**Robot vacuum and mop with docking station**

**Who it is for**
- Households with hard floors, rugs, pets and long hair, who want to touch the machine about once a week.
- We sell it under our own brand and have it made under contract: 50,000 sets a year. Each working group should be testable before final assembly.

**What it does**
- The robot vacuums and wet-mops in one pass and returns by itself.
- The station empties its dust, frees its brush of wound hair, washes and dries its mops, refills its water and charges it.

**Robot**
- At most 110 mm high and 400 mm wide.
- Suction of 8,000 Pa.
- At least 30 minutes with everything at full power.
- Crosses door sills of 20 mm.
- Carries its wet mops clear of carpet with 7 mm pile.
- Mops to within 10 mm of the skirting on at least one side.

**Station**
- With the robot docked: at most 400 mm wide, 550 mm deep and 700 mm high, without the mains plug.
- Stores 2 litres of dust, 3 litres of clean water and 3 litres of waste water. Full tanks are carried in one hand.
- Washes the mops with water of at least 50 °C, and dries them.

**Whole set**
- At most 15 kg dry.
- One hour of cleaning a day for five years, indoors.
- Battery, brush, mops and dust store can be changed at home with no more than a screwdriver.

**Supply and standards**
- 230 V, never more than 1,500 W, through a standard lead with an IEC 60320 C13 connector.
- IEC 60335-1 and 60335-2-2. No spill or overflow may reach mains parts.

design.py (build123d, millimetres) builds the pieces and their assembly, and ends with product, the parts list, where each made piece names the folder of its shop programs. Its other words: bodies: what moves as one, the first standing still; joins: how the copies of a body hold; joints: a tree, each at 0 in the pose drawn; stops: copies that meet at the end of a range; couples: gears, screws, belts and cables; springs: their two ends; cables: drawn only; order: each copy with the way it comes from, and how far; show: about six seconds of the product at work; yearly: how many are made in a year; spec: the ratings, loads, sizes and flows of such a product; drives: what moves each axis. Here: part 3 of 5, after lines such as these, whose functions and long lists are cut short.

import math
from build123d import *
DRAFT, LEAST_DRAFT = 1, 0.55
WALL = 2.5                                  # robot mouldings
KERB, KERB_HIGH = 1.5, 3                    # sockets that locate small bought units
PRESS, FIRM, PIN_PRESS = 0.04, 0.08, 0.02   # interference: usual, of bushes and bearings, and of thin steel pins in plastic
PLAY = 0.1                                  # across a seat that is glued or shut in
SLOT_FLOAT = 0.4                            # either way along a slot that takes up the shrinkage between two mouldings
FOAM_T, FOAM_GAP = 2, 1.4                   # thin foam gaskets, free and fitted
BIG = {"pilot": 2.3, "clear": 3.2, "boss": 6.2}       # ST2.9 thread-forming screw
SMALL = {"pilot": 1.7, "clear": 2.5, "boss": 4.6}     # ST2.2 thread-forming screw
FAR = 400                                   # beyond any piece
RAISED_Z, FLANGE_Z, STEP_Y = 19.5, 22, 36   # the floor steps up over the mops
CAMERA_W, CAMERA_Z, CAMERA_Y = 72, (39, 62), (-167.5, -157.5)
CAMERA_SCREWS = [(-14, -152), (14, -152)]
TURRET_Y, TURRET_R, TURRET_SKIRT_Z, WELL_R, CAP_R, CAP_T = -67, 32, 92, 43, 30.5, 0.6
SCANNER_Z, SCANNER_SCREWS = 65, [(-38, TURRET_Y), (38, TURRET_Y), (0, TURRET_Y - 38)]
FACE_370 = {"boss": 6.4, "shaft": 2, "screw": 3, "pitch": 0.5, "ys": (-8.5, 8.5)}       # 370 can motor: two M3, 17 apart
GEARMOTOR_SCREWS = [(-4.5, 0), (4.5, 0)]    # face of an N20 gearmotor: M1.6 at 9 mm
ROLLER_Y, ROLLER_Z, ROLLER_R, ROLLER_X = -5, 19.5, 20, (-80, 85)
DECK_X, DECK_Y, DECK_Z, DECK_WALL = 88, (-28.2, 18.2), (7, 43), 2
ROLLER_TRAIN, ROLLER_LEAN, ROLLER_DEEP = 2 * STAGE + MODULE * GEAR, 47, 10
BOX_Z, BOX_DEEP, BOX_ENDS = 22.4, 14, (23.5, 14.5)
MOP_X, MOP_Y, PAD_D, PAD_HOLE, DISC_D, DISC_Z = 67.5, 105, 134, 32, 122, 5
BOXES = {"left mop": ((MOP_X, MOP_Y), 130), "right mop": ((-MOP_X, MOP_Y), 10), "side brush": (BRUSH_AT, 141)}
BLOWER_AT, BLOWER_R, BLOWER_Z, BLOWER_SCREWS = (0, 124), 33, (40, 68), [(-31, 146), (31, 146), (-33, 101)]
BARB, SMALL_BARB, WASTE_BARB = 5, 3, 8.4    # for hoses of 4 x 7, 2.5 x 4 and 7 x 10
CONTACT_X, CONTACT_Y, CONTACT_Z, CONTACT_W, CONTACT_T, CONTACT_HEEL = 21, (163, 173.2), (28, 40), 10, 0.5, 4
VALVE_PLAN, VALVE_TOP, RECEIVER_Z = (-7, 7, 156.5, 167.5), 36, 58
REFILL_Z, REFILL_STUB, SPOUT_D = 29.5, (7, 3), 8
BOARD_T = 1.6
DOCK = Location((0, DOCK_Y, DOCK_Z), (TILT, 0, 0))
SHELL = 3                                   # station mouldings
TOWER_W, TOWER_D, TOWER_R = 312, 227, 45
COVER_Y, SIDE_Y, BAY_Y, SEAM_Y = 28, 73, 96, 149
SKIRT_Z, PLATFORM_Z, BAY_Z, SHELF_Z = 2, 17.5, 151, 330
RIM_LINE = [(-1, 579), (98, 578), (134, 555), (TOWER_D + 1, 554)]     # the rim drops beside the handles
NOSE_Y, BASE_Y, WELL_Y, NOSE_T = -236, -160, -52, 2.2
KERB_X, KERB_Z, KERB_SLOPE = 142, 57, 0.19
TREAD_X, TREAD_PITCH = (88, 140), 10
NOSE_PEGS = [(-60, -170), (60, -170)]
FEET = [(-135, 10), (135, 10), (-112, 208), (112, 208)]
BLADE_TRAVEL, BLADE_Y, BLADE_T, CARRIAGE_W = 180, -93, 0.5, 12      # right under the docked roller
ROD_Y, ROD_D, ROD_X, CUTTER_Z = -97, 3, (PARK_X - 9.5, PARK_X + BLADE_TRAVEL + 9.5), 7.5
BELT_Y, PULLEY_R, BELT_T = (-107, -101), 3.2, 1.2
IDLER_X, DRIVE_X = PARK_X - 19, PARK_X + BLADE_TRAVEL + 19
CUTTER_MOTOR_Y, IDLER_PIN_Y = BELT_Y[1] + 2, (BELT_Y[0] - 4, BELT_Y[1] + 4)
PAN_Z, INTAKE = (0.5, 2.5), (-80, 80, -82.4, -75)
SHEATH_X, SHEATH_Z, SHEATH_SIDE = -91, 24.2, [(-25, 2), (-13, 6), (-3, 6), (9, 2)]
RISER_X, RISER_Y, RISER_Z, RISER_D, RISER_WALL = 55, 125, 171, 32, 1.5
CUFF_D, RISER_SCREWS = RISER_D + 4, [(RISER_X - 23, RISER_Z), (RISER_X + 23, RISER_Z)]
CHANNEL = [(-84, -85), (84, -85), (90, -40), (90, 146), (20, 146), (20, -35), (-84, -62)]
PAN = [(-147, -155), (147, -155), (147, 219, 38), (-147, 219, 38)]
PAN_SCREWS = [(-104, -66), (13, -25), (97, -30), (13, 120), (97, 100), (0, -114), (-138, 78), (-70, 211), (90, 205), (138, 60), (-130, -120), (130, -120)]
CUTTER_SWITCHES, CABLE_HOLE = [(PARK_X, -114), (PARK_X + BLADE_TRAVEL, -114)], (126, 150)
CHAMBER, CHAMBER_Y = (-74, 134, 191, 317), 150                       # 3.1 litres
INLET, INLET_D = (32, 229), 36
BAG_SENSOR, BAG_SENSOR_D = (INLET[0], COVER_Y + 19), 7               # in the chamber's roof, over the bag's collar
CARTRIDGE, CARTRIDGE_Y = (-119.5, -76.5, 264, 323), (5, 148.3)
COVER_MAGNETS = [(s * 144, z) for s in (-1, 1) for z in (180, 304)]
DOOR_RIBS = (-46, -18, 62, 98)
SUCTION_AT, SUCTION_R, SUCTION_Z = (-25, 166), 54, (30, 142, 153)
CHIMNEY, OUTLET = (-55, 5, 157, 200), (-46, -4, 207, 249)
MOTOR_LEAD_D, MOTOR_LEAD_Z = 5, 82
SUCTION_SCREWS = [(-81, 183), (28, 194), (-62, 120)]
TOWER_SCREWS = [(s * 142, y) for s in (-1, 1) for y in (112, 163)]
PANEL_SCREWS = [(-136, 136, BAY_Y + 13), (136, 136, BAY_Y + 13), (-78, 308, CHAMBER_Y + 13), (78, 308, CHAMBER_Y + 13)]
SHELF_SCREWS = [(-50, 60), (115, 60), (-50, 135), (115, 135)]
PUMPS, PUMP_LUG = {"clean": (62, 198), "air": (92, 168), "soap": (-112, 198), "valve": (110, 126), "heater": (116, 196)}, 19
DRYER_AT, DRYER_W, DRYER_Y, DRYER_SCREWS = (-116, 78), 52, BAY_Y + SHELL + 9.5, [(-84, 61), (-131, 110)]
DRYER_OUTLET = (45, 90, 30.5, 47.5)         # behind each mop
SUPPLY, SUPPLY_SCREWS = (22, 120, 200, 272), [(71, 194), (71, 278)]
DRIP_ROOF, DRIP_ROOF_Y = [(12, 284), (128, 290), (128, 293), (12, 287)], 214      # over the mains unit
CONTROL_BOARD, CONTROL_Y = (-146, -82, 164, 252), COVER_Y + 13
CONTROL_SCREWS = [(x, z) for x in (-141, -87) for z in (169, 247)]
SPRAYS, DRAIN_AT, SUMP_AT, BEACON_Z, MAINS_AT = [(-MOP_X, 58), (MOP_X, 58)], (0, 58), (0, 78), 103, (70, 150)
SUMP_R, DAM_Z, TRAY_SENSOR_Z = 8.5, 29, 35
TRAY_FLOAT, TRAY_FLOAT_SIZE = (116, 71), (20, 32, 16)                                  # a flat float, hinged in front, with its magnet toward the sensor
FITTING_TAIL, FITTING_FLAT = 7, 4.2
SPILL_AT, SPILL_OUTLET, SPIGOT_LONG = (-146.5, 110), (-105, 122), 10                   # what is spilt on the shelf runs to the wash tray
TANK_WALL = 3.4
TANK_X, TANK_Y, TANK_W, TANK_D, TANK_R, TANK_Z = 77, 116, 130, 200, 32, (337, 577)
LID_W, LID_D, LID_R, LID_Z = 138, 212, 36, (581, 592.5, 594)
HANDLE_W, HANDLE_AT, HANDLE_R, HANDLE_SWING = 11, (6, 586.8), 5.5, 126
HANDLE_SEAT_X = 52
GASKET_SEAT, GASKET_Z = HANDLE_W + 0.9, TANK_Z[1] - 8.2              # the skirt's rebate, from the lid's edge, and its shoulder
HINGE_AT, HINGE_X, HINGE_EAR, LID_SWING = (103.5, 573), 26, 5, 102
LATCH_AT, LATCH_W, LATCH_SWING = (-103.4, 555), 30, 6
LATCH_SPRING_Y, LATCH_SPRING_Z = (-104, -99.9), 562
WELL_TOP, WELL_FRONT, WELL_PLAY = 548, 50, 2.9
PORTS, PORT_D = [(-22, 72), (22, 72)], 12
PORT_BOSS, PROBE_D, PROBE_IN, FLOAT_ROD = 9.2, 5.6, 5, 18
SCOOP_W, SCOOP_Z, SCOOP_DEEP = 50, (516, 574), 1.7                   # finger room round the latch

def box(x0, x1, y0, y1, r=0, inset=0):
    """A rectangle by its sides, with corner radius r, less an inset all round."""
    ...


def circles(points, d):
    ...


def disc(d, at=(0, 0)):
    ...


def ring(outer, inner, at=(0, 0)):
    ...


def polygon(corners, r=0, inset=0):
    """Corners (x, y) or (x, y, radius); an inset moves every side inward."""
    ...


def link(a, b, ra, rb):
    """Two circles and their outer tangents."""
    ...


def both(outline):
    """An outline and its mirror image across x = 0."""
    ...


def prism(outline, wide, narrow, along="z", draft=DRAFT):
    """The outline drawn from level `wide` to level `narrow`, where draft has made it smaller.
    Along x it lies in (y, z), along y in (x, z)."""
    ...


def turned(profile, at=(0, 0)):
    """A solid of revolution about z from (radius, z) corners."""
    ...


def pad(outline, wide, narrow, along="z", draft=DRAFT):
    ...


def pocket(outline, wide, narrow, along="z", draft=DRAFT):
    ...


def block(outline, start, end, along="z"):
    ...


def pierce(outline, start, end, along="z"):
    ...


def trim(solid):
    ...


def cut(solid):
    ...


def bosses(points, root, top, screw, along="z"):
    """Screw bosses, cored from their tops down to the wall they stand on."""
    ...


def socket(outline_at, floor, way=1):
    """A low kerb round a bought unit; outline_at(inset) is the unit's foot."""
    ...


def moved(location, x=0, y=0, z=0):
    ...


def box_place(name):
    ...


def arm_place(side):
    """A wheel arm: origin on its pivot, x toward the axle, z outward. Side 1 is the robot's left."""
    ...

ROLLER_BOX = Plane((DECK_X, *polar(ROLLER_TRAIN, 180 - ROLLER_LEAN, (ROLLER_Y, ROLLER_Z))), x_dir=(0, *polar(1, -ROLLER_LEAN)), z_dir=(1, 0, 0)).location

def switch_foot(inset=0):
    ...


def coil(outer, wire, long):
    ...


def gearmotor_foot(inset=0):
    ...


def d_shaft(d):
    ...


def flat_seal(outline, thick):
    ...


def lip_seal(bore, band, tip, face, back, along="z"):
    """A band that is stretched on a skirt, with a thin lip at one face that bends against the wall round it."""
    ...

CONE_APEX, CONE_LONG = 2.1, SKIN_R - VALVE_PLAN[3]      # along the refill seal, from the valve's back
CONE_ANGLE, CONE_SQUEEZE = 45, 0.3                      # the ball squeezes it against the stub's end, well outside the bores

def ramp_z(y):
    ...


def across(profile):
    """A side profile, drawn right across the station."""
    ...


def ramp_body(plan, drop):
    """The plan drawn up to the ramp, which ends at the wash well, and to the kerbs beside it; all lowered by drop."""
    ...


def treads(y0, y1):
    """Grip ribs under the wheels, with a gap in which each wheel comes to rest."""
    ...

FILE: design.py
def make_channel_seal():
    """Between the dust channel's wall and the duct cover."""
    return flat_seal(polygon(CHANNEL, 6, -0.8) - polygon(CHANNEL, 6, 3.2), FOAM_T)

def nose_plan(inset=0):
    half = TOWER_W / 2
    return polygon([(-half, NOSE_Y, TOWER_R), (half, NOSE_Y, TOWER_R), (half, BASE_Y - 0.2), (-half, BASE_Y - 0.2)], inset=inset)


def peg_seats(d):
    """A round seat for one of the base's pegs locates the ramp; the other peg lies in a slot."""
    slotted, locating = NOSE_PEGS
    with BuildSketch() as sketch:
        with Locations(locating):
            Circle(d / 2)
        with Locations(slotted):
            SlotCenterToCenter(2 * SLOT_FLOAT, d)
    return sketch.sketch


def make_ramp():
    with BuildPart() as part:
        add(ramp_body(nose_plan(), 0))
        ribs = Sketch() + [box(x - 0.8, x + 0.8, NOSE_Y, 0) for x in (-117, -90, -20, 20, 90, 117)]
        room = (nose_plan(SHELL) & box(-FAR, FAR, -208, FAR)) + [box(x - 11, x + 11, -170, BASE_Y + 1) for x, y in NOSE_PEGS]
        cut(ramp_body(room - ribs, SHELL))
        add(treads(NOSE_Y, BASE_Y - 3) - prism(box(-FAR, FAR, -FAR, FAR), -9, 1, draft=0))
        rim = (nose_plan(4) - nose_plan(7)) & both(box(*TREAD_X, NOSE_Y, -200))      # borders the treads
        pad(rim, NOSE_T - 0.1, NOSE_T + 1, draft=10)
        add(prism(peg_seats(10.4), WALL, 9, draft=0) & ramp_body(nose_plan(), 1.5))
        pierce(peg_seats(7.2), WALL, WALL + 3.2)
    return part.part


def make_duct_cover():
    """Shuts the base and its dust channel from below and carries the hair cutter."""
    with BuildPart() as part:
        low, top = PAN_Z
        block(polygon(PAN, 5) - circles(FEET, 11), low, top)
        block(circles(PAN_SCREWS, 8), top, low + 4)
        pierce(circles(PAN_SCREWS, 5), low, low + 2.2)
        pierce(circles(PAN_SCREWS, SMALL["clear"]), low, low + 4)
        pad(Sketch() + [box(x - s * 3, x + s * 2.5, ROD_Y - 2.7, ROD_Y + 3.5) for x, s in zip(ROD_X, (-1, 1))], top, CUTTER_Z + 1.2, draft=LEAST_DRAFT)
        seat = lambda at: link(at, (at[0], 20), ROD_D / 2, ROD_D / 2 + 0.15)
        pierce(seat((ROD_Y, CUTTER_Z)), ROD_X[0] - 0.1, ROD_X[1] + 0.1, "x")
        pad(Sketch() + [box(IDLER_X - 3.6, IDLER_X + 3.6, y, y + 3.8) for y in (IDLER_PIN_Y[0] - 1.6, IDLER_PIN_Y[1] - 2.2)], top, CUTTER_Z + 1.2, draft=LEAST_DRAFT)
        pierce(seat((IDLER_X, CUTTER_Z)), IDLER_PIN_Y[0] - 0.1, IDLER_PIN_Y[1] + 0.1, "y")
        cradle = lambda inset: box(DRIVE_X - 6, DRIVE_X + 6, CUTTER_MOTOR_Y, CUTTER_MOTOR_Y + 24, inset=inset)
        socket(cradle, top)
        pierce(box(DRIVE_X - 8, DRIVE_X + 5, CUTTER_MOTOR_Y - 2, CUTTER_MOTOR_Y - 0.7) + box(DRIVE_X - 5, DRIVE_X + 5, CUTTER_MOTOR_Y - 2, CUTTER_MOTOR_Y), top + 0.3, top + KERB_HIGH)
        for at in CUTTER_SWITCHES:
            socket(lambda inset: Location(at) * switch_foot(inset), top)
    return part.part


BLADE_SCREWS = [(-3.2, 11.5), (3.2, 11.5)]


def make_carriage():
    """Runs on the rod, with the blade on its back and a jaw on the belt's upper run, which the end switches see."""
    with BuildPart() as part:
        belt, tip, top = CUTTER_Z + PULLEY_R, BELT_Y[0] - 2, 13.8
        block(box(BELT_Y[1] + 0.6, BLADE_Y, PAN_Z[1] + 0.15, top), -CARRIAGE_W / 2, CARRIAGE_W / 2, "x")
        block(box(tip, BELT_Y[1] + 1, 5, top), -1.5, 1.5, "x")
        pierce(box(tip, BELT_Y[1] + 0.1, belt, belt + BELT_T) + disc(ROD_D + 0.2, (ROD_Y, CUTTER_Z)), -CARRIAGE_W, CARRIAGE_W, "x")
        block(box(tip, BELT_Y[1] + 0.1, belt, belt + 0.5), -0.4, 0.4, "x")      # a tooth between two of the belt's
        pierce(circles(BLADE_SCREWS, SMALL["pilot"]), BLADE_Y, BLADE_Y - 6.5, "y")
    return part.part


EDGE, BEVEL = [(CARRIAGE_W / 2, 18.6), (-CARRIAGE_W / 2, SHEATH_Z - 0.5)], 20
BLADE = [(-CARRIAGE_W / 2, 8), (CARRIAGE_W / 2, 8), *EDGE]


def blade_blank():
    return polygon(BLADE) - circles(BLADE_SCREWS, 2.3)


def make_blade():
    """Flat, with its height along y; the sloping top edge is ground. Parked, it lies wholly inside the base."""
    with BuildPart() as part:
        block(blade_blank(), 0, BLADE_T)
        a, b = (Vector(*p) for p in EDGE)
        inward = Vector(0, 0, 1).cross(b - a).normalized()
        normal = Vector(0, 0, math.cos(math.radians(BEVEL))) - inward * math.sin(math.radians(BEVEL))
        split(bisect_by=Plane(a, z_dir=normal), keep=Keep.BOTTOM)
    return part.part


def sump(r):
    """Round the drain's mouth, and open to the rear."""
    return link((0, 0), (0, 40), r, r)


TRAY_Y, TRAY_WALL, TRAY_FLOOR = BAY_Y - 3, 2.2, PLATFORM_Z + 2


def float_foot(inset=0):
    wide, long, _ = TRAY_FLOAT_SIZE
    return box(-wide / 2, wide / 2, -long / 2, long / 2, 6, inset)


def make_wash_tray():
    """It lifts out past the drain pipe, which stands in its notch and draws from the well's floor."""
    with BuildPart() as part:
        plan = lambda inset: box(-KERB_X + 1, KERB_X - 1, WELL_Y + 0.7, TRAY_Y, 20, inset)
        pad(plan(0), PLATFORM_Z, 56, draft=LEAST_DRAFT)
        pocket(plan(TRAY_WALL), 56, TRAY_FLOOR, draft=LEAST_DRAFT)
        trim(across([(WELL_Y, 0), (BAY_Y, 0), (BAY_Y, ramp_z(BAY_Y) + 6), (WELL_Y, ramp_z(WELL_Y) - 0.6)]))
        centre = moved(DOCK, MOP_X, MOP_Y)[:2]
        scrubbers = Sketch() + [Location(centre, a) * box(19, 62, -1.2, 1.2) for a in range(30, 360, 60)]
        add(prism(both(scrubbers), TRAY_FLOOR, 48, draft=LEAST_DRAFT) & across([(WELL_Y, 0), (BAY_Y, 0), (BAY_Y, ramp_z(BAY_Y)), (WELL_Y, ramp_z(WELL_Y))]))
        pocket(Location(SUMP_AT) * sump(SUMP_R + 0.3), 56, PLATFORM_Z, draft=LEAST_DRAFT)
        x0, x1, low, _ = DRYER_OUTLET
        pierce(both(polygon([(x0, low - 0.5, 3), (x1, low - 0.5, 3), (x1 + 2, 56), (x0 - 2, 56)])), TRAY_Y - 4, TRAY_Y, "y")      # lets the dryer's air in
        block(Location(SUMP_AT) * (ring(25, 22) & both(box(4, 15, -15, -4))), TRAY_FLOOR, TRAY_FLOOR + KERB_HIGH)      # locates the strainer
        socket(lambda inset: Location(TRAY_FLOAT) * float_foot(inset), TRAY_FLOOR)      # the float's cage is welded in it
        pierce(Location(TRAY_FLOAT) * (float_foot(-2 * KERB) & box(-FAR, FAR, -6, 6)), TRAY_FLOOR, TRAY_FLOOR + KERB_HIGH)      # lets the cage fill and drain
    return part.part


def make_strainer():
    """A comb round the tray's notch, open down to its floor."""
    with BuildPart() as part:
        legs = TRAY_Y - TRAY_WALL - SUMP_AT[1] - 0.5
        pad((sump(SUMP_R + 2.3) - sump(SUMP_R)) & box(-FAR, FAR, -FAR, legs), 13, 0)
        gaps = [Rot(0, 0, a) * box(7, 12, -1.1, 1.1) for a in range(195, 360, 30)] + [box(-12, 12, y - 1.1, y + 1.1) for y in (2.5, 7.5)]
        pocket(Sketch() + gaps, 0, 9.8)
    return part.part


# ---------------------------------------------------------------- station: tower
def tower_plan(inset=0):
    """Widest at the seam, with draft toward the front and the back."""
    half, slope = TOWER_W / 2, math.tan(math.radians(LEAST_DRAFT))
    right = [(half - SEAM_Y * slope, 0, TOWER_R), (half, SEAM_Y), (half - (TOWER_D - SEAM_Y) * slope, TOWER_D, TOWER_R)]
    return polygon(right + [(-c[0], *c[1:]) for c in right[::-1]], inset=inset)


def column(inset, z0=-10, z1=600):
    return prism(tower_plan(inset), z0, z1, draft=0)


def tower_room():
    upper = prism(box(-FAR, FAR, BAY_Z + 1.6, 600), SEAM_Y, COVER_Y + SHELL, "y", LEAST_DRAFT)
    return column(SHELL) & (upper + prism(box(-FAR, FAR, -10, 600), SEAM_Y, BAY_Y + SHELL, "y", 0))


def chamber(inset=0):
    x0, x1, z0, z1 = CHAMBER
    return polygon([(x0, z0), (x1, z0), (x1, z1), (x0, z1, 1.5)], 6, inset)


def dock_ports():
    """Where the robot's contacts meet the station, and where the spout's ball seats in the refill seal, as (x, y, z)."""
    ball = VALVE_PLAN[3] + CONE_APEX + (SPOUT_D / 2 - CONE_SQUEEZE) / math.sin(math.radians(CONE_ANGLE))
    return [moved(DOCK, s * CONTACT_X, CONTACT_Y[1], 35) for s in (-1, 1)] + [moved(DOCK, 0, ball, REFILL_Z)]


def fitting_holes(points):
    """Each has a flat at its bottom, which keeps a fitting from turning."""
    return Sketch() + [Location(at) * (disc(10 + PLAY) & box(-6, 6, -FITTING_FLAT - PLAY / 2, 6)) for at in points]


def dryer_way(inset=0):
    (x, z), (_, right, low, high) = DRYER_AT, DRYER_OUTLET
    return polygon([(x - 19, low, 1), (right + 2, low, 1), (right + 2, high, 1), (x + 19, high), (x + 19, z + 20, 1), (x - 19, z + 20, 1)], inset=inset)


def make_tower():
    with BuildPart() as part:
        half = TOWER_W / 2
        add(column(0) & prism(box(-FAR, FAR, SKIRT_Z, SHELF_Z), SEAM_Y, COVER_Y, "y", LEAST_DRAFT))
        add(column(SHELL + 0.4, BAY_Z - 1, BAY_Z + 2.6) & prism(box(-FAR, FAR, BAY_Z - 1, BAY_Z + 2.6), COVER_Y + 1, 0, "y", LEAST_DRAFT))
        cut(tower_room())

        # The bay, open to the front and at both sides
        pocket(box(-half + 3.3, half - 3.3, -20, BAY_Z), 0, BAY_Y, "y", LEAST_DRAFT)
        pierce(polygon([(0, -10), (SIDE_Y, -10), (SIDE_Y, BAY_Z - 0.9, 12), (0, BAY_Z - 0.1)]), -half, half, "x")
        pierce(box(-half + 4.3, half - 4.3, -10, PLATFORM_Z), BAY_Y - 1, BAY_Y + SHELL, "y")

        # Bag chamber and the cartridge's tunnel, behind the front cover
        x0, x1, z0, z1 = CARTRIDGE
        between = box(CHAMBER[0] - SHELL, CHAMBER[0] + 8, z0, CHAMBER[3] + SHELL)
        pad(chamber(-SHELL) + between + box(x0 - 3.5, x1 + 3, z0 - 3.1, z1 + 3.5, 6), COVER_Y + SHELL, CHAMBER_Y + SHELL, "y", LEAST_DRAFT)
        pocket(chamber() + box(x0 - 0.5, x1 + 0.5, z0 - 0.25, z1 + 0.5, 3), COVER_Y, CHAMBER_Y, "y", LEAST_DRAFT)
        grille = Sketch() + [box(x, x + 8, *OUTLET[2:], 2) for x in range(OUTLET[0], OUTLET[1], 11)]
        pierce(grille + fitting_holes([SOAP_PORT]), CHAMBER_Y, CHAMBER_Y + SHELL, "y")
        pierce(disc(RISER_D + 0.3, (RISER_X, RISER_Z)), COVER_Y, COVER_Y + SHELL, "y")
        pierce(disc(RISER_D + 3.3, (RISER_X, RISER_Z)), COVER_Y, COVER_Y + FOAM_T, "y")
        pierce(circles(COVER_MAGNETS, 4 + PLAY), COVER_Y, COVER_Y + 2, "y")

        # Inside
        ports = fitting_holes([(x, z) for x, y, z in dock_ports()] + SPRAYS) + circles([(0, BEACON_Z), (TRAY_FLOAT[0], TRAY_SENSOR_Z)], 10 + PLAY) + disc(10 - FIRM, DRAIN_AT)
        outlets = Sketch() + [both(box(x + 1, x + 8, *DRYER_OUTLET[2:], 2)) for x in range(*DRYER_OUTLET[:2], 9)]
        pierce(ports + outlets + disc(7.2, SPILL_OUTLET), BAY_Y, BAY_Y + SHELL, "y")
        bosses([p[:2] for p in PANEL_SCREWS[:2]], BAY_Y + SHELL, BAY_Y + 13, BIG, "y")
        bosses(DRYER_SCREWS, BAY_Y + SHELL, DRYER_Y, BIG, "y")
        tongue = dryer_way(PLAY) - dryer_way(PLAY + KERB) - both(box(DRYER_OUTLET[0] - 2, DRYER_OUTLET[1] + 3, 0, BAY_Z))      # locates the dryer's duct
        block(tongue, BAY_Y + SHELL, BAY_Y + SHELL + KERB, "y")
        pad(polygon(DRIP_ROOF), CHAMBER_Y + SHELL, DRIP_ROOF_Y, "y", LEAST_DRAFT)
        bosses([p[:2] for p in PANEL_SCREWS[2:]] + SUPPLY_SCREWS, CHAMBER_Y + SHELL, CHAMBER_Y + 13, BIG, "y")
        bosses(CONTROL_SCREWS + RISER_SCREWS, COVER_Y + SHELL, CONTROL_Y, BIG, "y")
        pad(circles(SHELF_SCREWS, 6.5), CHAMBER[3] + 1, SHELF_Z, draft=LEAST_DRAFT)
        pierce(circles(SHELF_SCREWS, BIG["pilot"]), SHELF_Z, CHAMBER[3] + 2.5)
        pierce(disc(BAG_SENSOR_D + PLAY, BAG_SENSOR), SHELF_Z, CHAMBER[3] - 1)
        x, far = TOWER_SCREWS[-1]
        foot = polygon([(x - 8, BAY_Y + 2), (half - 2.5, BAY_Y + 2), (half - 2.5, SEAM_Y), (half - 5, SEAM_Y), (half - 6, far + 5), (x - 6, far + 5)])
        block(both(foot) - circles(TOWER_SCREWS, BIG["clear"]), PLATFORM_Z, PLATFORM_Z + SHELL)
    return part.part


SOAP_PORT = ((CARTRIDGE[0] + CARTRIDGE[1]) / 2, CARTRIDGE[2] + 8.5)
SOAP_FILLER = (SOAP_PORT[0], CARTRIDGE[3] - 12)


def make_dryer_duct():
    """Welded on the back of the bay's wall, it leads the dryer's air down to an outlet behind each mop."""
    with BuildPart() as part:
        (x, z), wall = DRYER_AT, 2
        pad(dryer_way(-wall), BAY_Y + SHELL, DRYER_Y, "y")
        pocket(dryer_way(), BAY_Y + SHELL, DRYER_Y - wall, "y")
        pierce(box(x - 17, x + 17, z - 18, z + 18, 3), DRYER_Y - wall, DRYER_Y, "y")
    return part.part


def under_rim(drop):
    line = [(y, z - drop, r) for (y, z), r in zip(RIM_LINE, (0, 20, 8, 0))]
    return across([(-FAR, line[0][1]), *line, (FAR, line[-1][1]), (FAR, -FAR), (-FAR, -FAR)])


def make_rear_panel():
    """Its back is."""
    with BuildPart() as part:
        add((column(0) - column(SHELL)) & under_rim(SHELL) & prism(box(-FAR, FAR, SKIRT_Z, 600), SEAM_Y, TOWER_D, "y", LEAST_DRAFT))
        for x, z, y in PANEL_SCREWS:
            add(prism(disc(13.8, (x, z)), TOWER_D, y, "y", LEAST_DRAFT) & column(1))
            pocket(disc(10.4, (x, z)), TOWER_D, y + WALL, "y", LEAST_DRAFT)
            pierce(disc(BIG["clear"], (x, z)), y, y + WALL, "y")
        ledges = box(-100, 100, SHELF_Z - 2.4, SHELF_Z) + box(-100, 100, 120, 122.4)
        pad(ledges, TOWER_D - SHELL, TOWER_D - SHELL - 2.6, "y", 0)
        pad(box(-1.2, 1.2, SHELF_Z + 15, 540), TOWER_D - SHELL, TOWER_D - 12, "y")
        vents = Sketch() + [box(x, x + 3.5, 26, 66, 1.6) for x in range(-60, 61, 8)]
        x, z = MAINS_AT
        pierce(vents + box(x - 13.6, x + 13.6, z - 9.8, z + 9.8, inset=PRESS / 2), TOWER_D - SHELL - 1, TOWER_D, "y")      # IEC 60320 C14 inlet
    return part.part


def make_tank_screen():
    """The tower's front and sides round the tanks; smoked, so that the tanks show."""
    with BuildPart() as part:
        add((column(0, SHELF_Z + SHELL) - column(SHELL)) & under_rim(SHELL))
        pierce(box(-FAR, FAR, SEAM_Y, FAR), 0, 600)
    return part.part


def tank_places():
    return [Location((s * TANK_X, TANK_Y, 0)) for s in (-1, 1)]


def make_top_rim():
    with BuildPart() as part:
        add(column(0, 500) & (under_rim(0) - under_rim(SHELL)))
        add((column(SHELL + 0.1, 500) - column(SHELL + 2, 500)) & (under_rim(1) - under_rim(SHELL + 2.8)))
        well = box(-LID_W / 2 - 0.5, LID_W / 2 + 0.5, -LID_D / 2 - 1.7, TANK_D / 2 + 2, LID_R)
        pocket(Sketch() + [place * well for place in tank_places()], 580, 545, draft=LEAST_DRAFT)
    return part.part


def wells(inset=0):
    return prism(Sketch() + [place * tank_plan(inset - WELL_PLAY) for place in tank_places()], WELL_TOP, SHELF_Z + SHELL, draft=LEAST_DRAFT)


def make_tank_wells():
    """Lines the tower behind and between the tanks, and guides them onto their seals.."""
    with BuildPart() as part:
        add(wells(-SHELL))
        block(box(-10, 10, WELL_FRONT, TANK_Y + TANK_D / 2 - TANK_R), WELL_TOP, WELL_TOP - SHELL)
        cut(wells())
        trim(prism(box(-FAR, FAR, SEAM_Y, FAR) + box(-TANK_X, TANK_X, WELL_FRONT, FAR), WELL_TOP, SHELF_Z + SHELL, draft=LEAST_DRAFT))
    return part.part


def port_points():
    return [moved(place, *p)[:2] for place in tank_places() for p in PORTS]


def level_points():
    """Under the clean tank's float, and under the magnet of the waste tank's."""
    _, (x, y), clean, _ = port_points()
    return [clean, (x, y - FLOAT_ROD)]


LIGHT, LIGHT_HIGH, LIGHT_CABLE = (-27, 27, 6.8, 10.8), 8, (0, 37)


def make_tank_shelf():
    """A basin that holds a quarter of a litre, and drains by a hose; the spigots of all hoses are part of it."""
    with BuildPart() as part:
        top, seat = SHELF_Z + SHELL, TANK_Z[0]
        waste, air, _, clean = ports = port_points()
        block((tower_plan() & box(-FAR, FAR, 0, SEAM_Y - 0.1)) + tower_plan(SHELL + 0.3), SHELF_Z, top)
        pad(tower_plan(SHELL + 0.3) - tower_plan(SHELL + 2.2), top, top + 8, draft=LEAST_DRAFT)
        gaps = box(-FAR, FAR, SPILL_AT[1] - 6, SPILL_AT[1] + 6)
        for place in tank_places():      # seats and guides
            pad(place * (tank_plan(12) - tank_plan(14.5)) - circles(ports, 26) - gaps, top, seat)
            pad(place * (tank_plan(-0.6) - tank_plan(1.9)) - gaps, top, seat + 5, draft=LEAST_DRAFT)
        block(circles([waste, air, clean], PORT_BOSS), top, seat - 1)
        pad(disc(PROBE_D + 0.1, clean), seat - 1, seat + PROBE_IN, draft=LEAST_DRAFT)      # pushes the tank's valve open
        pierce(Location(clean) * box(-4, 4, -0.6, 0.6), seat + PROBE_IN, seat + PROBE_IN - 3)
        for at, d in ((waste, WASTE_BARB), (air, BARB), (clean, BARB), (SPILL_AT, BARB)):
            pad(disc(d + 0.2, at), SHELF_Z, SHELF_Z - SPIGOT_LONG, draft=LEAST_DRAFT)
            pocket(disc(d - 1.7, at), seat + PROBE_IN, SHELF_Z - SPIGOT_LONG, draft=LEAST_DRAFT)
        pierce(circles(SHELF_SCREWS, BIG["clear"]) + circles(level_points(), 10 + PLAY), SHELF_Z, top)
        pad(disc(9.4, LIGHT_CABLE), top, top + 10, draft=LEAST_DRAFT)      # higher than the rim, so that no spill gets into the cable's hole
        pocket(disc(6, LIGHT_CABLE), top + 10, SHELF_Z, draft=LEAST_DRAFT)
        socket(lambda inset: box(*LIGHT, inset=inset), top)
    return part.part


def make_port_seal():
    """Stretched on a boss of the shelf."""
    with BuildPart() as part:
        bore = PORT_BOSS / 2 - 0.15
        add(turned([(bore, 0), (8, 0), (8, 1.4), (11.1, 4.5), (10, 4.5), (8.3, 2.8), (bore, 2.8)]))
    return part.part


def make_front_cover():
    """Smoked, so that the bag and the cartridge show. Its dots are printed."""
    with BuildPart() as part:
        add((column(0) - column(SHELL)) & prism(box(-FAR, FAR, BAY_Z, SHELF_Z - 0.6), COVER_Y - 0.2, 0, "y", LEAST_DRAFT))
        block(polygon([(-38, BAY_Z + 2), (-33, BAY_Z - 10, 3), (33, BAY_Z - 10, 3), (38, BAY_Z + 2)]), 0, SHELL, "y")      # finger tab
        add(prism(circles(COVER_MAGNETS, 6.8), 10, COVER_Y, "y", LEAST_DRAFT) & column(1))
        pierce(circles(COVER_MAGNETS, 4 + PLAY), COVER_Y, COVER_Y - 2, "y")
        block(box(-25, 25, BAY_Z + 2.4, BAY_Z + 4.2), SHELL, SHELL + 3, "y")      # stands on the bay's roof
    return part.part


DOOR_Y = (COVER_Y - 2.5, COVER_Y)


def door_duct_plan(inset=0):
    return link(INLET, (RISER_X, RISER_Z), 24 - inset, 17 - inset)


def make_bag_door():
    with BuildPart() as part:
        front, back = DOOR_Y
        x0, x1, z0, z1 = CHAMBER
        block(box(x0 - 1.2, x1 + 4, z0 - 4, z1 + 4, 6) + box(RISER_X - 24, RISER_X + 20, BAY_Z + 2.8, z0, 6), front, back, "y")
        pad(chamber(3) - chamber(5.2), back, back + 9, "y", LEAST_DRAFT)
        pad(Sketch() + [box(x - 0.8, x + 0.8, z0 + 4, z1 - 4) for x in DOOR_RIBS], back, back + 8.5, "y", LEAST_DRAFT)
        pad(disc(INLET_D + 0.4, INLET), back, back + 24, "y", LEAST_DRAFT)
        pocket(disc(INLET_D - 4, INLET), front, back + 24, "y", LEAST_DRAFT)
        pierce(disc(RISER_D - 3, (RISER_X, RISER_Z)), front, back, "y")
        pad(ring(43.8, 41, INLET), front, front - 1.5, "y")      # locates the duct for welding
    return part.part


def make_door_seal():
    with BuildPart() as part:
        lip_seal(chamber(3.3), chamber(1.6), chamber(-0.4), COVER_Y + 2, COVER_Y + 6, "y")
    return part.part


def make_door_duct():
    """Welded on the door, it leads from the riser up to the bag's round inlet."""
    with BuildPart() as part:
        pad(door_duct_plan(), DOOR_Y[0], 5.5, "y")
        pocket(door_duct_plan(2), DOOR_Y[0], 7.5, "y")
        block(ring(44, 39, INLET), 5.5, 4, "y")
    return part.part


COLLAR_Y, COLLAR_T = COVER_Y + 14, 2


def make_bag_collar():
    """Its wider end has a slot to pull it by."""
    half = [(49, -37), (49, -28), (45, -24), (45, 58), (35, 68)]
    return flat_seal(polygon(half + [(-x, y) for x, y in half[::-1]], 2) - disc(44) - box(-12.5, 12.5, -34, -29, 2), COLLAR_T)


def make_collar_seal():
    return flat_seal(ring(54, INLET_D - 0.4), 1)


RISER_MOUTH = COVER_Y + FOAM_GAP


def riser_legs(inset=0):
    """The upright with its domed top, and the level leg; both taper toward the corner."""
    r, dome = RISER_D / 2 - inset, RISER_Z + 1.5
    top = r - (dome - PLATFORM_Z) * math.tan(math.radians(LEAST_DRAFT))
    side = Wire.make_polygon([(0, 0, dome + top), (0, 0, PLATFORM_Z), (0, r, PLATFORM_Z), (0, top, dome)], close=False)
    crown = Edge.make_tangent_arc((0, 0, dome + top), (0, 1, 0), (0, top, dome))
    upright = Solid.revolve(Face(Wire([*side.edges(), crown])), 360, Axis.Z).moved(Location((RISER_X, RISER_Y, 0)))
    level = Solid.make_cone(r, r - 2.6, RISER_Y - RISER_MOUTH, Plane((RISER_X, RISER_MOUTH, RISER_Z), x_dir=(0, 0, -1), z_dir=(0, 1, 0)))
    return Part([upright]), Part([level])


def make_riser():
    """From the channel under the base up to the bag door."""
    with BuildPart() as part:
        for leg in riser_legs():
            add(leg)
        for (x, z), s in zip(RISER_SCREWS, (-1, 1)):
            lean = abs(x - RISER_X) * math.tan(math.radians(LEAST_DRAFT))      # so that the ear has its thickness at the screw
            pad(box(CONTROL_Y - lean, CONTROL_Y + WALL + lean, z - 6, z + 6), RISER_X, x + s * 4.5, "x", LEAST_DRAFT)
            pierce(link((x, z), (x + s * 12, z), 1.6, 1.8), CONTROL_Y - 1, CONTROL_Y + WALL + 1, "y")
        for bore in riser_legs(RISER_WALL):
            cut(bore)
    return part.part


def make_riser_cuff():
    """Seals the riser's foot in the base, and leads it in as the tower comes down."""
    with BuildPart() as part:
        bore, outside = RISER_D / 2 - 0.2, CUFF_D / 2 + 0.15
        add(turned([(bore, 0), (outside, 0), (outside, KERB_HIGH), (outside + 1.5, KERB_HIGH + 3), (outside, KERB_HIGH + 3), (bore, KERB_HIGH)]))
    return part.part


def make_riser_seal():
    """On the bag door, against the riser's mouth."""
    return flat_seal(ring(RISER_D + 3, RISER_D - 3), FOAM_T)


def cartridge_plan(inset=0):
    return box(*CARTRIDGE, 5, inset)


def make_cartridge():
    with BuildPart() as part:
        front, rear = CARTRIDGE_Y[0] + 5, CARTRIDGE_Y[1]
        pad(cartridge_plan(), front, rear, "y", LEAST_DRAFT)
        pocket(cartridge_plan(1.6), front, rear - 1.6, "y", LEAST_DRAFT)
        pierce(disc(8 + PLAY, SOAP_PORT) + disc(12, SOAP_FILLER), rear - 1.6, rear, "y")
    return part.part


def make_cartridge_cap():
    with BuildPart() as part:
        front = CARTRIDGE_Y[0]
        pad(cartridge_plan(-1), front + 5, front, "y")
        pocket(box(*CARTRIDGE, 9, 6), front, front + 2.5, "y")
        pad(cartridge_plan(1.7) - cartridge_plan(3), front + 5, front + 7, "y")
        pocket(cartridge_plan(3) - box(*CARTRIDGE, 9, 4.4), front + 5, front + 2.2, "y")
    return part.part


def exhaust_slots():
    return Sketch() + [box(SUCTION_AT[0] + x, SUCTION_AT[0] + x + 7, 26, 58, 2) for x in range(-25, 25, 11)]


def make_motor_housing():
    """Stands over the suction motor."""
    with BuildPart() as part:
        top, high = SUCTION_Z[2], OUTLET[3] + 12
        chimney = lambda inset: box(CHIMNEY[0] - 1, CHIMNEY[1] + 1, CHIMNEY[2] - 1.6, CHIMNEY[3], 6, inset)
        pad(disc(2 * SUCTION_R, SUCTION_AT), PLATFORM_Z, top, draft=LEAST_DRAFT)
        pad(chimney(0), top, high, draft=LEAST_DRAFT)
        block(Sketch() + [link(SUCTION_AT, p, 30, 5) for p in SUCTION_SCREWS], PLATFORM_Z, PLATFORM_Z + WALL)
        pocket(disc(2 * SUCTION_R - 6, SUCTION_AT), PLATFORM_Z, top - SHELL, draft=LEAST_DRAFT)
        pocket(chimney(SHELL), top - SHELL, high - SHELL, draft=LEAST_DRAFT)
        pierce(circles(SUCTION_SCREWS, BIG["clear"]), PLATFORM_Z, PLATFORM_Z + WALL)
        pierce(box(*OUTLET, 3), CHIMNEY[2] - 2, CHIMNEY[2] + 4, "y")
        pierce(disc(MOTOR_LEAD_D + 0.4, (SUCTION_AT[1], MOTOR_LEAD_Z)), SUCTION_AT[0] + 40, FAR, "x")
        pocket(exhaust_slots(), TOWER_D + 30, SUCTION_AT[1] + 38, "y", LEAST_DRAFT)
    return part.part


def make_outlet_seal():
    return flat_seal(box(*OUTLET, 3, -6.5) - box(*OUTLET, 3), 5)


def make_motor_mount():
    return flat_seal(ring(56, 30), 11)


def make_motor_seal():
    return flat_seal(ring(100, 74), 12)


def make_control_board():
    """Lies in (x, z), its parts toward the rear."""
    with BuildPart() as part:
        x0, x1, z0, z1 = CONTROL_BOARD
        block(box(x0, x1, -z0, -z1) - circles([(x, -z) for x, z in CONTROL_SCREWS], BIG["clear"]), 0, BOARD_T)
    return part.part


# ---------------------------------------------------------------- station: tanks
def tank_plan(inset=0):
    return box(-TANK_W / 2, TANK_W / 2, -TANK_D / 2, TANK_D / 2, TANK_R, inset)


def make_tank():
    with BuildPart() as part:
        low, top = TANK_Z
        pad(tank_plan(), top, low, draft=LEAST_DRAFT)
        hinge = link(HINGE_AT, (TANK_D / 2 - 1, HINGE_AT[1] - 5), 3.3, 8) & box(TANK_D / 2 - 1, FAR, 0, top)
        latch = link(LATCH_AT, (-TANK_D / 2 + 1, LATCH_AT[1] - 3), 3.2, 7) & box(-FAR, -TANK_D / 2 + 1, 0, top)
        for s in (-1, 1):
            for ear, at, x, wide in ((hinge, HINGE_AT, HINGE_X, HINGE_EAR), (latch, LATCH_AT, LATCH_W / 2 + 0.2, 3)):
                block(ear - disc(2 - PIN_PRESS, at), s * x, s * (x + wide), "x")
        scoop = box(-SCOOP_W / 2, SCOOP_W / 2, *SCOOP_Z, 8) - box(-LATCH_W / 2 - 4.5, LATCH_W / 2 + 4.5, 538, top, 3)
        pocket(scoop, -TANK_D / 2, SCOOP_DEEP - TANK_D / 2, "y", 10)
        pocket(tank_plan(TANK_WALL), top, low + TANK_WALL, draft=LEAST_DRAFT)
        pad(circles(PORTS, PORT_D + 4.4), low + TANK_WALL, low + 9)
        pierce(circles(PORTS, PORT_D + PLAY), low, low + 9)
    return part.part


def lid_plan(inset=0):
    return box(-LID_W / 2, LID_W / 2, -LID_D / 2, LID_D / 2, LID_R, inset)

def make_tank_lid():
    with BuildPart() as part:
        low, (ledge, top, crown) = TANK_Z[1], LID_Z
        front = lambda y: prism(box(-FAR, FAR, -FAR, y), low, crown, draft=LEAST_DRAFT)
        pad(lid_plan(), low, ledge)
        add(prism(lid_plan(), low, top) & front(-5))
        pad(lid_plan(HANDLE_W), low, top)
        pad(lid_plan(HANDLE_W + 0.3), top, crown, draft=45)
        cut(prism(lid_plan(WALL), low, top - WALL) & front(-5 - WALL))
        pad(lid_plan(HANDLE_W) - lid_plan(HANDLE_W + WALL), top - WALL, low - 12, draft=LEAST_DRAFT)      # carries the gasket
        pocket(lid_plan(HANDLE_W - 1) - lid_plan(GASKET_SEAT), low - 12, GASKET_Z, draft=LEAST_DRAFT)
        pocket(lid_plan(HANDLE_W + 2.2), low - 12, crown - WALL, draft=LEAST_DRAFT)
        y = -LID_D / 2
        pad(box(-12, 12, y, y + WALL), low, low - 10.6, draft=LEAST_DRAFT)      # tongue for the latch
        pierce(box(-9, 9, low - 7, low - 3), y - 1, y + WALL + 0.2, "y")
        knuckle = link(HINGE_AT, (HINGE_AT[0] + 5, HINGE_AT[1]), 2.9, 2.5) + box(HINGE_AT[0] - 2.3, LID_D / 2, HINGE_AT[1], low)
        for s in (-1, 1):
            block(knuckle - disc(2.1, HINGE_AT), s * (HINGE_X - 3.2), s * (HINGE_X - 0.2), "x")
            pad(box(s * HANDLE_SEAT_X, s * (LID_W / 2 - HANDLE_W - 1), HANDLE_AT[0] - 3, HANDLE_AT[0] + 3), crown - WALL, HANDLE_AT[1] - 3.2, draft=LEAST_DRAFT)
            pierce(disc(3 - PRESS, HANDLE_AT), s * LID_W / 2, s * (HANDLE_SEAT_X - 0.2), "x")
    return part.part


def make_lid_gasket(vented=False):
    with BuildPart() as part:
        tip = tank_plan(TANK_WALL - 0.4)
        lip_seal(lid_plan(GASKET_SEAT + 0.2), lid_plan(GASKET_SEAT - 1), tip - box(-1.5, 1.5, 0, FAR) if vented else tip, GASKET_Z, GASKET_Z - 3.4)
    return part.part


def make_vented_gasket():
    """A gap in its lip lets air into the clean tank as the pump draws."""
    return make_lid_gasket(vented=True)


def make_handle():
    with BuildPart() as part:
        y, z = HANDLE_AT
        band = lambda a, b: (lid_plan(a) - lid_plan(HANDLE_W - 0.4 - b)) & box(-FAR, FAR, y - HANDLE_R - 1 + a, FAR)
        pad(band(0, 0), z, z + HANDLE_R)
        pad(band(0, 0), z, z - HANDLE_R)
        trim(prism(disc(2 * HANDLE_R + 0.02, HANDLE_AT) + box(y, FAR, 0, 600), -LID_W, LID_W, "x", 0))
        pocket(band(2.6, 2.6) & box(-FAR, FAR, y + 4, FAR), z - HANDLE_R, z + HANDLE_R - WALL)
        pocket(band(3.4, 3.4) & box(-FAR, FAR, y - 3, y + 5), z - HANDLE_R, z + 2.4)
        for s in (-1, 1):
            pierce(disc(3.1, HANDLE_AT), s * (LID_W / 2 + 1), s * (LID_W / 2 - HANDLE_W), "x")
    return part.part


def make_latch():
    """Pulling its tail out draws the barb from the lid's tongue; a spring above the pivot returns it, until its heel meets the tank."""
    with BuildPart() as part:
        (y, z), low = LATCH_AT, TANK_Z[1]
        plate = box(y - 3.1, y - 0.8, 538, low - 11.4, 0.8) + disc(5.4, LATCH_AT) + box(y - 1.5, y + 1.6, z, low - 11.4)
        finger = polygon([(y, low - 12), (y + 1.6, low - 12), (y + 1.6, low - 3.6), (y + 0.2, low - 3.6), (y - 1.1, low - 6), (y - 1.1, low - 6.95), (y, low - 6.95)])
        for s in (-1, 1):
            pad(plate, 0, s * LATCH_W / 2, "x", LEAST_DRAFT)
            pad(finger, 0, s * 8, "x", LEAST_DRAFT)
            pad(box(y - 1, y + 3.65, z - 9, z - 7), 0, s * 5, "x", LEAST_DRAFT)
        for s in (-1, 1):
            pocket(disc(2.4, LATCH_AT), s * LATCH_W / 2, 0, "x", LEAST_DRAFT)
        pierce(latch_pocket(), LATCH_SPRING_Y[0], y + 2, "y")
    return part.part


LATCH_SPRING = (4, 0.4, LATCH_SPRING_Y[1] - LATCH_SPRING_Y[0])


def latch_pocket():
    return disc(LATCH_SPRING[0] + 0.4, (0, LATCH_SPRING_Z))


def make_latch_spring():
    return coil(*LATCH_SPRING)


STANDPIPE = 215


def make_standpipe():
    """One lets the waste in, the other lets the air pump draw on the tank."""
    with BuildPart() as part:
        block(ring(PORT_D, 8), 0, STANDPIPE)
    return part.part


# ---------------------------------------------------------------- bought parts
def pan_screw(d, long, head, high, tip):
    """The face under the head lies on z = 0."""
    with BuildPart() as part:
        add(turned([(0, high), (head * 0.33, high), (head / 2, high * 0.55), (head / 2, 0), (d / 2, 0), (d / 2, -long + tip), (max(d / 2 - tip / 2, 0.1), -long), (0, -long)]))
        pierce(box(-0.3 * head, 0.3 * head, -0.3, 0.3) + box(-0.3, 0.3, -0.3 * head, 0.3 * head), high, high * 0.5)
    return part.part


def tapping_screw(d, long):
    return pan_screw(d, long, 1.9 * d, 0.83 * d, 0.8 * d)


def dowel(d, long):
    with BuildPart() as part:
        add(turned([(0, 0), (d / 2 - 0.2, 0), (d / 2, 0.2), (d / 2, long - 0.2), (d / 2 - 0.2, long), (0, long)]))
    return part.part


def slab(outline, z0, z1):
    with BuildPart() as part:
        block(outline, z0, z1)
    return part.part


def lathed(profile):
    with BuildPart() as part:
        add(turned(profile))
    return part.part


def can_motor(d, long, encoder=0, face=FACE_370):
    """Its face lies on z = 0 with the shaft toward +z; the encoder's board is at its back."""
    with BuildPart() as part:
        boss = face["boss"] / 2
        add(turned([(0, 1.7), (boss, 1.7), (boss, 0), (d / 2 - 0.6, 0), (d / 2, -0.6), (d / 2, -long), (4, -long), (4, -long - 1.5), (0, -long - 1.5)]))
        if encoder:
            block(disc(d - 3), -long - 1.5, -long - 3)
            block(disc(14), -long - 3, -long - encoder)
        pierce(disc(face["shaft"] + 0.06), 1.7, -long + 2)
        pierce(circles([(0, y) for y in face["ys"]], face["screw"]), 0, -4.5)
    return part.part


def motor_threads(face=FACE_370):
    return [{"male": False, "d": face["screw"], "pitch": face["pitch"], "from": [0, y, 0], "to": [0, y, -4.5]} for y in face["ys"]]


def gearmotor():
    with BuildPart() as part:
        block(gearmotor_foot(), 0, -9)
        block(disc(12) & gearmotor_foot(), -9, -24)
        block(disc(4), 0, 0.7)
        pierce(disc(3.06), 0.7, -6)
        pierce(circles(GEARMOTOR_SCREWS, 1.6), 0, -3)
    return part.part


GEARMOTOR_THREADS = [{"male": False, "d": 1.6, "pitch": 0.35, "from": [x, y, 0], "to": [x, y, -3]} for x, y in GEARMOTOR_SCREWS]


def gearmotor_shaft():
    with BuildPart() as part:
        block(disc(3), -5.9, 1)
        block(d_shaft(3), 1, 9.8)
    return part.part


def pulley(bore):
    with BuildPart() as part:
        add(turned([(0, 0), (4.6, 0), (4.6, 0.7), (PULLEY_R, 0.7), (PULLEY_R, 7.3), (4.6, 7.3), (4.6, 8), (0, 8)]))
        pierce(bore, 0, 8)
    return part.part


def belt():
    loop = lambda r: link((IDLER_X, CUTTER_Z), (DRIVE_X, CUTTER_Z), r, r)
    with BuildPart() as part:
        block(loop(PULLEY_R + BELT_T) - loop(PULLEY_R), *BELT_Y, "y")
    return part.part


def scanner_base():
    with BuildPart() as part:
        centre, motor = (0, TURRET_Y), (-33, TURRET_Y + 27)
        block(link(centre, motor, 31, 13), SCANNER_Z, SCANNER_Z + 7)
        block(disc(24, motor), SCANNER_Z, SCANNER_Z - 11)
        block(Sketch() + [link(centre, p, 9, 3.5) for p in SCANNER_SCREWS] - circles(SCANNER_SCREWS, SMALL["clear"]), SCANNER_Z, SCANNER_Z + 1.5)
        pierce(circles(SCANNER_SCREWS, 6), SCANNER_Z + 1.5, SCANNER_Z + 7)
        pierce(disc(25.1, centre), SCANNER_Z + 7, SCANNER_Z + 2)
    return part.part


def scanner_head():
    with BuildPart() as part:
        add(turned([(0, SCANNER_Z + 2.05), (12.5, SCANNER_Z + 2.05), (12.5, SCANNER_Z + 7.5), (24, SCANNER_Z + 7.5), (24, 95), (23, 96), (0, 96)], (0, TURRET_Y)))
        pierce(disc(5, (9, 87)) + disc(8, (-7, 87)), TURRET_Y - 25, TURRET_Y - 17, "y")
    return part.part


def camera():
    with BuildPart() as part:
        half, (front, rear) = CAMERA_W / 2, CAMERA_Y
        block(polygon([(-half, rear), (-half, front + 3), (-half + 3, front), (half - 3, front), (half, front + 3), (half, rear)]), *CAMERA_Z)
        block(box(-19, 19, rear - 3, rear + 9) - circles(CAMERA_SCREWS, SMALL["clear"]), CAMERA_Z[1], CAMERA_Z[1] + 1.5)
        pierce(circles([(0, 51)], 7) + circles([(-24, 51), (24, 51), (-11, 51)], 4), front, front + 0.4, "y")
    return part.part


def blower_case():
    with BuildPart() as part:
        (x, y), (low, top) = BLOWER_AT, BLOWER_Z
        block(disc(2 * BLOWER_R, BLOWER_AT), low, top - 6)
        block(disc(40, BLOWER_AT), top - 6, top)
        block(box(-46, 0, y + 6, y + 19), low + 10, top - 6)
        block(Sketch() + [link(BLOWER_AT, p, 20, 3.5) for p in BLOWER_SCREWS] - circles(BLOWER_SCREWS, SMALL["clear"]), low + 6, low + 7.5)
        pierce(disc(36, BLOWER_AT), low, low + 2)
        pierce(disc(60, BLOWER_AT), low + 2, top - 8)
        pierce(box(-46, 0, y + 7.5, y + 17.5), low + 11.5, top - 8)
        pierce(disc(8.1, BLOWER_AT), top - 8, top - 2)
    return part.part


def blower_impeller():
    with BuildPart() as part:
        top = BLOWER_Z[1]
        block(disc(8), top - 10, top - 2.05)
        block(disc(54), top - 10, top - 8.5)
        block(Sketch() + [Rot(0, 0, a) * polygon([(10, 0), (25.5, 7), (25, 8), (10, 1.2)]) for a in range(0, 360, 40)], top - 10, BLOWER_Z[0] + 3)
    return part.part


def refill_valve():
    with BuildPart() as part:
        block(box(*VALVE_PLAN), FLANGE_Z, VALVE_TOP)
        block(ring(REFILL_STUB[0], 3, (0, REFILL_Z)), VALVE_PLAN[3], VALVE_PLAN[3] + REFILL_STUB[1], "y")
        block(disc(SMALL_BARB, (0, VALVE_PLAN[3] - 5)), VALVE_TOP, VALVE_TOP + 4)
    return part.part


def footed_unit(outline, high, barbs):
    """An upright pump, valve or heater on a foot with two screw holes, and with barbs (x, y, d) on its top."""
    with BuildPart() as part:
        block(link((0, -PUMP_LUG), (0, PUMP_LUG), 4.5, 4.5) - circles([(0, -PUMP_LUG), (0, PUMP_LUG)], BIG["clear"]), 0, WALL)
        block(disc(outline - 4), 0, high * 0.55)
        block(box(-outline / 2, outline / 2, -outline / 2, outline / 2, 8), high * 0.55, high)
        block(Sketch() + [disc(d, (x, y)) for x, y, d in barbs], high, high + BARB_LONG)
    return part.part


BARB_LONG, IN_AND_OUT = 8, [(-7, 0, BARB), (7, 0, BARB)]
UNITS = {"clean": (28, 66, IN_AND_OUT), "air": (28, 72, IN_AND_OUT), "soap": (24, 48, [(-7, 0, SMALL_BARB), (7, 0, SMALL_BARB)]),      # width, height, barbs
         "valve": (24, 44, [(x, y, BARB) for x in (-6, 6) for y in (-6, 6)]), "heater": (28, 96, IN_AND_OUT + [(0, 8, SMALL_BARB)])}


def wall_unit(outline, screws, y, deep, back=0):
    """A box on two lugs that lie on bosses at y."""
    with BuildPart() as part:
        block(outline, y - back, y + deep, "y")
        block(link(*screws, 4.5, 4.5) - circles(screws, BIG["clear"]), y, y + WALL, "y")
    return part.part


def plug_in(d, low, top, nose_d, nose, tail_d=5, tail=6):
    """A round sensor that is glued in a wall between low and top, with a nose below and its collar and tail above."""
    with BuildPart() as part:
        block(disc(nose_d), low - nose, low)
        block(disc(d), low, top)
        block(disc(tail_d), top, top + tail)
        block(disc(d + 2), top, top + 1.5)
    return part.part


def bulkhead(nose_d, nose, tail_d=BARB, tail=6, tip_r=0):
    """A fitting through a station wall: collar and nose before it, a flat that keys it, a groove for a DIN 6799 clip and the tail behind."""
    collar = [(0, -nose), (nose_d / 2, -nose, tip_r), (nose_d / 2, -1.5), (6, -1.5), (6, 0), (5, 0)]
    groove = [(5, SHELL), (4, SHELL), (4, SHELL + 1.1), (5, SHELL + 1.1), (5, SHELL + 3)]
    with BuildPart() as part:
        add(turned([*collar, *groove, (tail_d / 2, SHELL + 3), (tail_d / 2, SHELL + tail), (0, SHELL + tail)]))
        pierce(box(-5, 5, FITTING_FLAT, 6), 0, SHELL + 3)
    return part.part


def refill_spout():
    with BuildPart() as part:
        nose = BAY_Y - dock_ports()[2][1] + SPOUT_D / 2
        add(bulkhead(SPOUT_D, nose, tail=FITTING_TAIL, tip_r=SPOUT_D / 2 - 0.05))
        pierce(disc(2.4), -nose, SHELL + FITTING_TAIL)
    return part.part


ELBOW_Z, ELBOW_LONG = 11, 12      # its barb's axis, from the face of the wall; the barb's end


def fitting_elbow():
    """Pushed on a fitting's tail; its barb points along x."""
    with BuildPart() as part:
        block(disc(8), SHELL + 3, ELBOW_Z + 3)
        block(disc(BARB, (0, ELBOW_Z)), 0, ELBOW_LONG, "x")
        pierce(disc(BARB), SHELL + 3, SHELL + FITTING_TAIL)
        pierce(disc(3.4), SHELL + 3, ELBOW_Z + 2)
        pierce(disc(3, (0, ELBOW_Z)), 0, ELBOW_LONG, "x")
    return part.part


def filler_plug():
    """Shuts the cartridge's filling hole; its duckbill lets air in as the pump draws."""
    return lathed([(0, -1.2), (8, -1.2), (8, 0), (6.1, 0), (6.1, 3), (3, 3), (1, 8), (0, 8)])


def cartridge_valve():
    """The coupling's probe opens it."""
    return lathed([(2.05, 0), (4, 0), (4, 1.6), (5, 1.6), (5, 3.1), (3.5, 3.1), (3.5, 11), (0, 11), (0, 7), (2.05, 7)])


def float_valve():
    """Caps the air standpipe. At 3.5 litres its float shuts the pipe, and lifts the magnet on its rod away from the level sensor."""
    with BuildPart() as part:
        seat, cage, floor, rod = (PORT_D + PLAY) / 2, -60, TANK_WALL + 0.6 - STANDPIPE, (0, -FLOAT_ROD)
        add(turned([(seat, cage), (14, cage), (14, 6), (4, 6), (4, 0), (seat, 0)]))
        block(link((0, -11), rod, 3, 3), cage, cage + 5)
        block(disc(3, rod), cage, floor)
        block(disc(8, rod), floor, floor + 4)
    return part.part


def tank_fitting(d, high, probe=0):
    """Its stem is glued in a port in the tank's floor; the shelf's probe enters it so far."""
    bore = [(0, probe), (PROBE_D / 2 + 0.2, probe), (PROBE_D / 2 + 0.2, 0)] if probe else [(0, 0)]
    return lathed([*bore, (PORT_D / 2, 0), (PORT_D / 2, 9), (d / 2, 9), (d / 2, high), (0, high)])


def drain_pipe():
    with BuildPart() as part:
        x, z = DRAIN_AT
        with BuildLine():
            FilletPolyline((x, BAY_Y + 6, z), (x, SUMP_AT[1] + 8, z), (*SUMP_AT, z - 14), (*SUMP_AT, PLATFORM_Z + 1.5), radius=7)
        with BuildSketch(Plane.XZ.offset(-BAY_Y - 6)):
            with Locations(DRAIN_AT):
                Circle(5)
                Circle(4, mode=Mode.SUBTRACT)
        sweep()
    return part.part


def hose_elbow():
    """Pushed on the drain pipe behind the bay's wall; its barb points to the waste tank's side."""
    with BuildPart() as part:
        x, z = DRAIN_AT
        block(disc(13, DRAIN_AT), BAY_Y + SHELL, BAY_Y + 17, "y")
        block(disc(WASTE_BARB, (BAY_Y + 10, z)), x, x - 14, "x")
        pierce(disc(10, DRAIN_AT), BAY_Y + SHELL, BAY_Y + 7, "y")
        pierce(disc(8, DRAIN_AT), BAY_Y + 7, BAY_Y + 15, "y")
        pierce(disc(WASTE_BARB - 2, (BAY_Y + 10, z)), x, x - 14, "x")
    return part.part


def dust_bag():
    with BuildPart() as part:
        x0, x1, z0, z1 = CHAMBER
        body = lambda inset: box(x0 + 10, x1 - 6, z0 + 1.3, z1 - 7, 16, inset)
        front = COLLAR_Y + COLLAR_T
        block(body(0), front, CHAMBER_Y - 6, "y")
        fillet(part.faces().sort_by(Axis.Y)[-1].edges(), 12)
        pierce(body(1), front + 1, CHAMBER_Y - 18, "y")
        pierce(disc(44, INLET), front, front + 1, "y")
    return part.part


def suction_motor():
    low, top = SUCTION_Z[0] - 2, SUCTION_Z[1]
    return lathed([(0, low - 8), (15, low - 8), (15, low), (30, low), (35, low + 8), (35, 98), (47.5, 100), (47.5, top - 3), (45, top), (18, top), (18, top - 14), (0, top - 14)])


def mains_inlet():
    with BuildPart() as part:
        x, z = MAINS_AT
        block(box(x - 13.6, x + 13.6, z - 9.8, z + 9.8), TOWER_D - 18, TOWER_D, "y")
        block(box(x - 15.2, x + 15.2, z - 11.4, z + 11.4, 2), TOWER_D, TOWER_D + 2, "y")
        pierce(box(x - 12, x + 12, z - 8, z + 8, 3), TOWER_D + 2, TOWER_D - 13, "y")
    return part.part


# ---------------------------------------------------------------- where things stand
FLIP = Rot(180, 0, 0)
TO_REAR, TO_FRONT, TO_LEFT = Rot(-90, 0, 0), Rot(90, 0, 0), Rot(0, 90, 0)      # turn a piece's +z to +y, -y, +x
TO_RIGHT = Rot(0, -90, 0)
ARMS = [DOCK * arm_place(side) for side in (1, -1)]                            # left, right
UPRIGHTS = [DOCK * box_place(name) for name in BOXES]                          # left mop, right mop, side brush
ON_FLOOR = [place * Pos(0, 0, -BOX_Z) for place in UPRIGHTS]
DECK_BOX = DOCK * ROLLER_BOX
ROLLER = DECK_BOX * Pos(ROLLER_TRAIN, 0, ROLLER_X[0] - DECK_X)
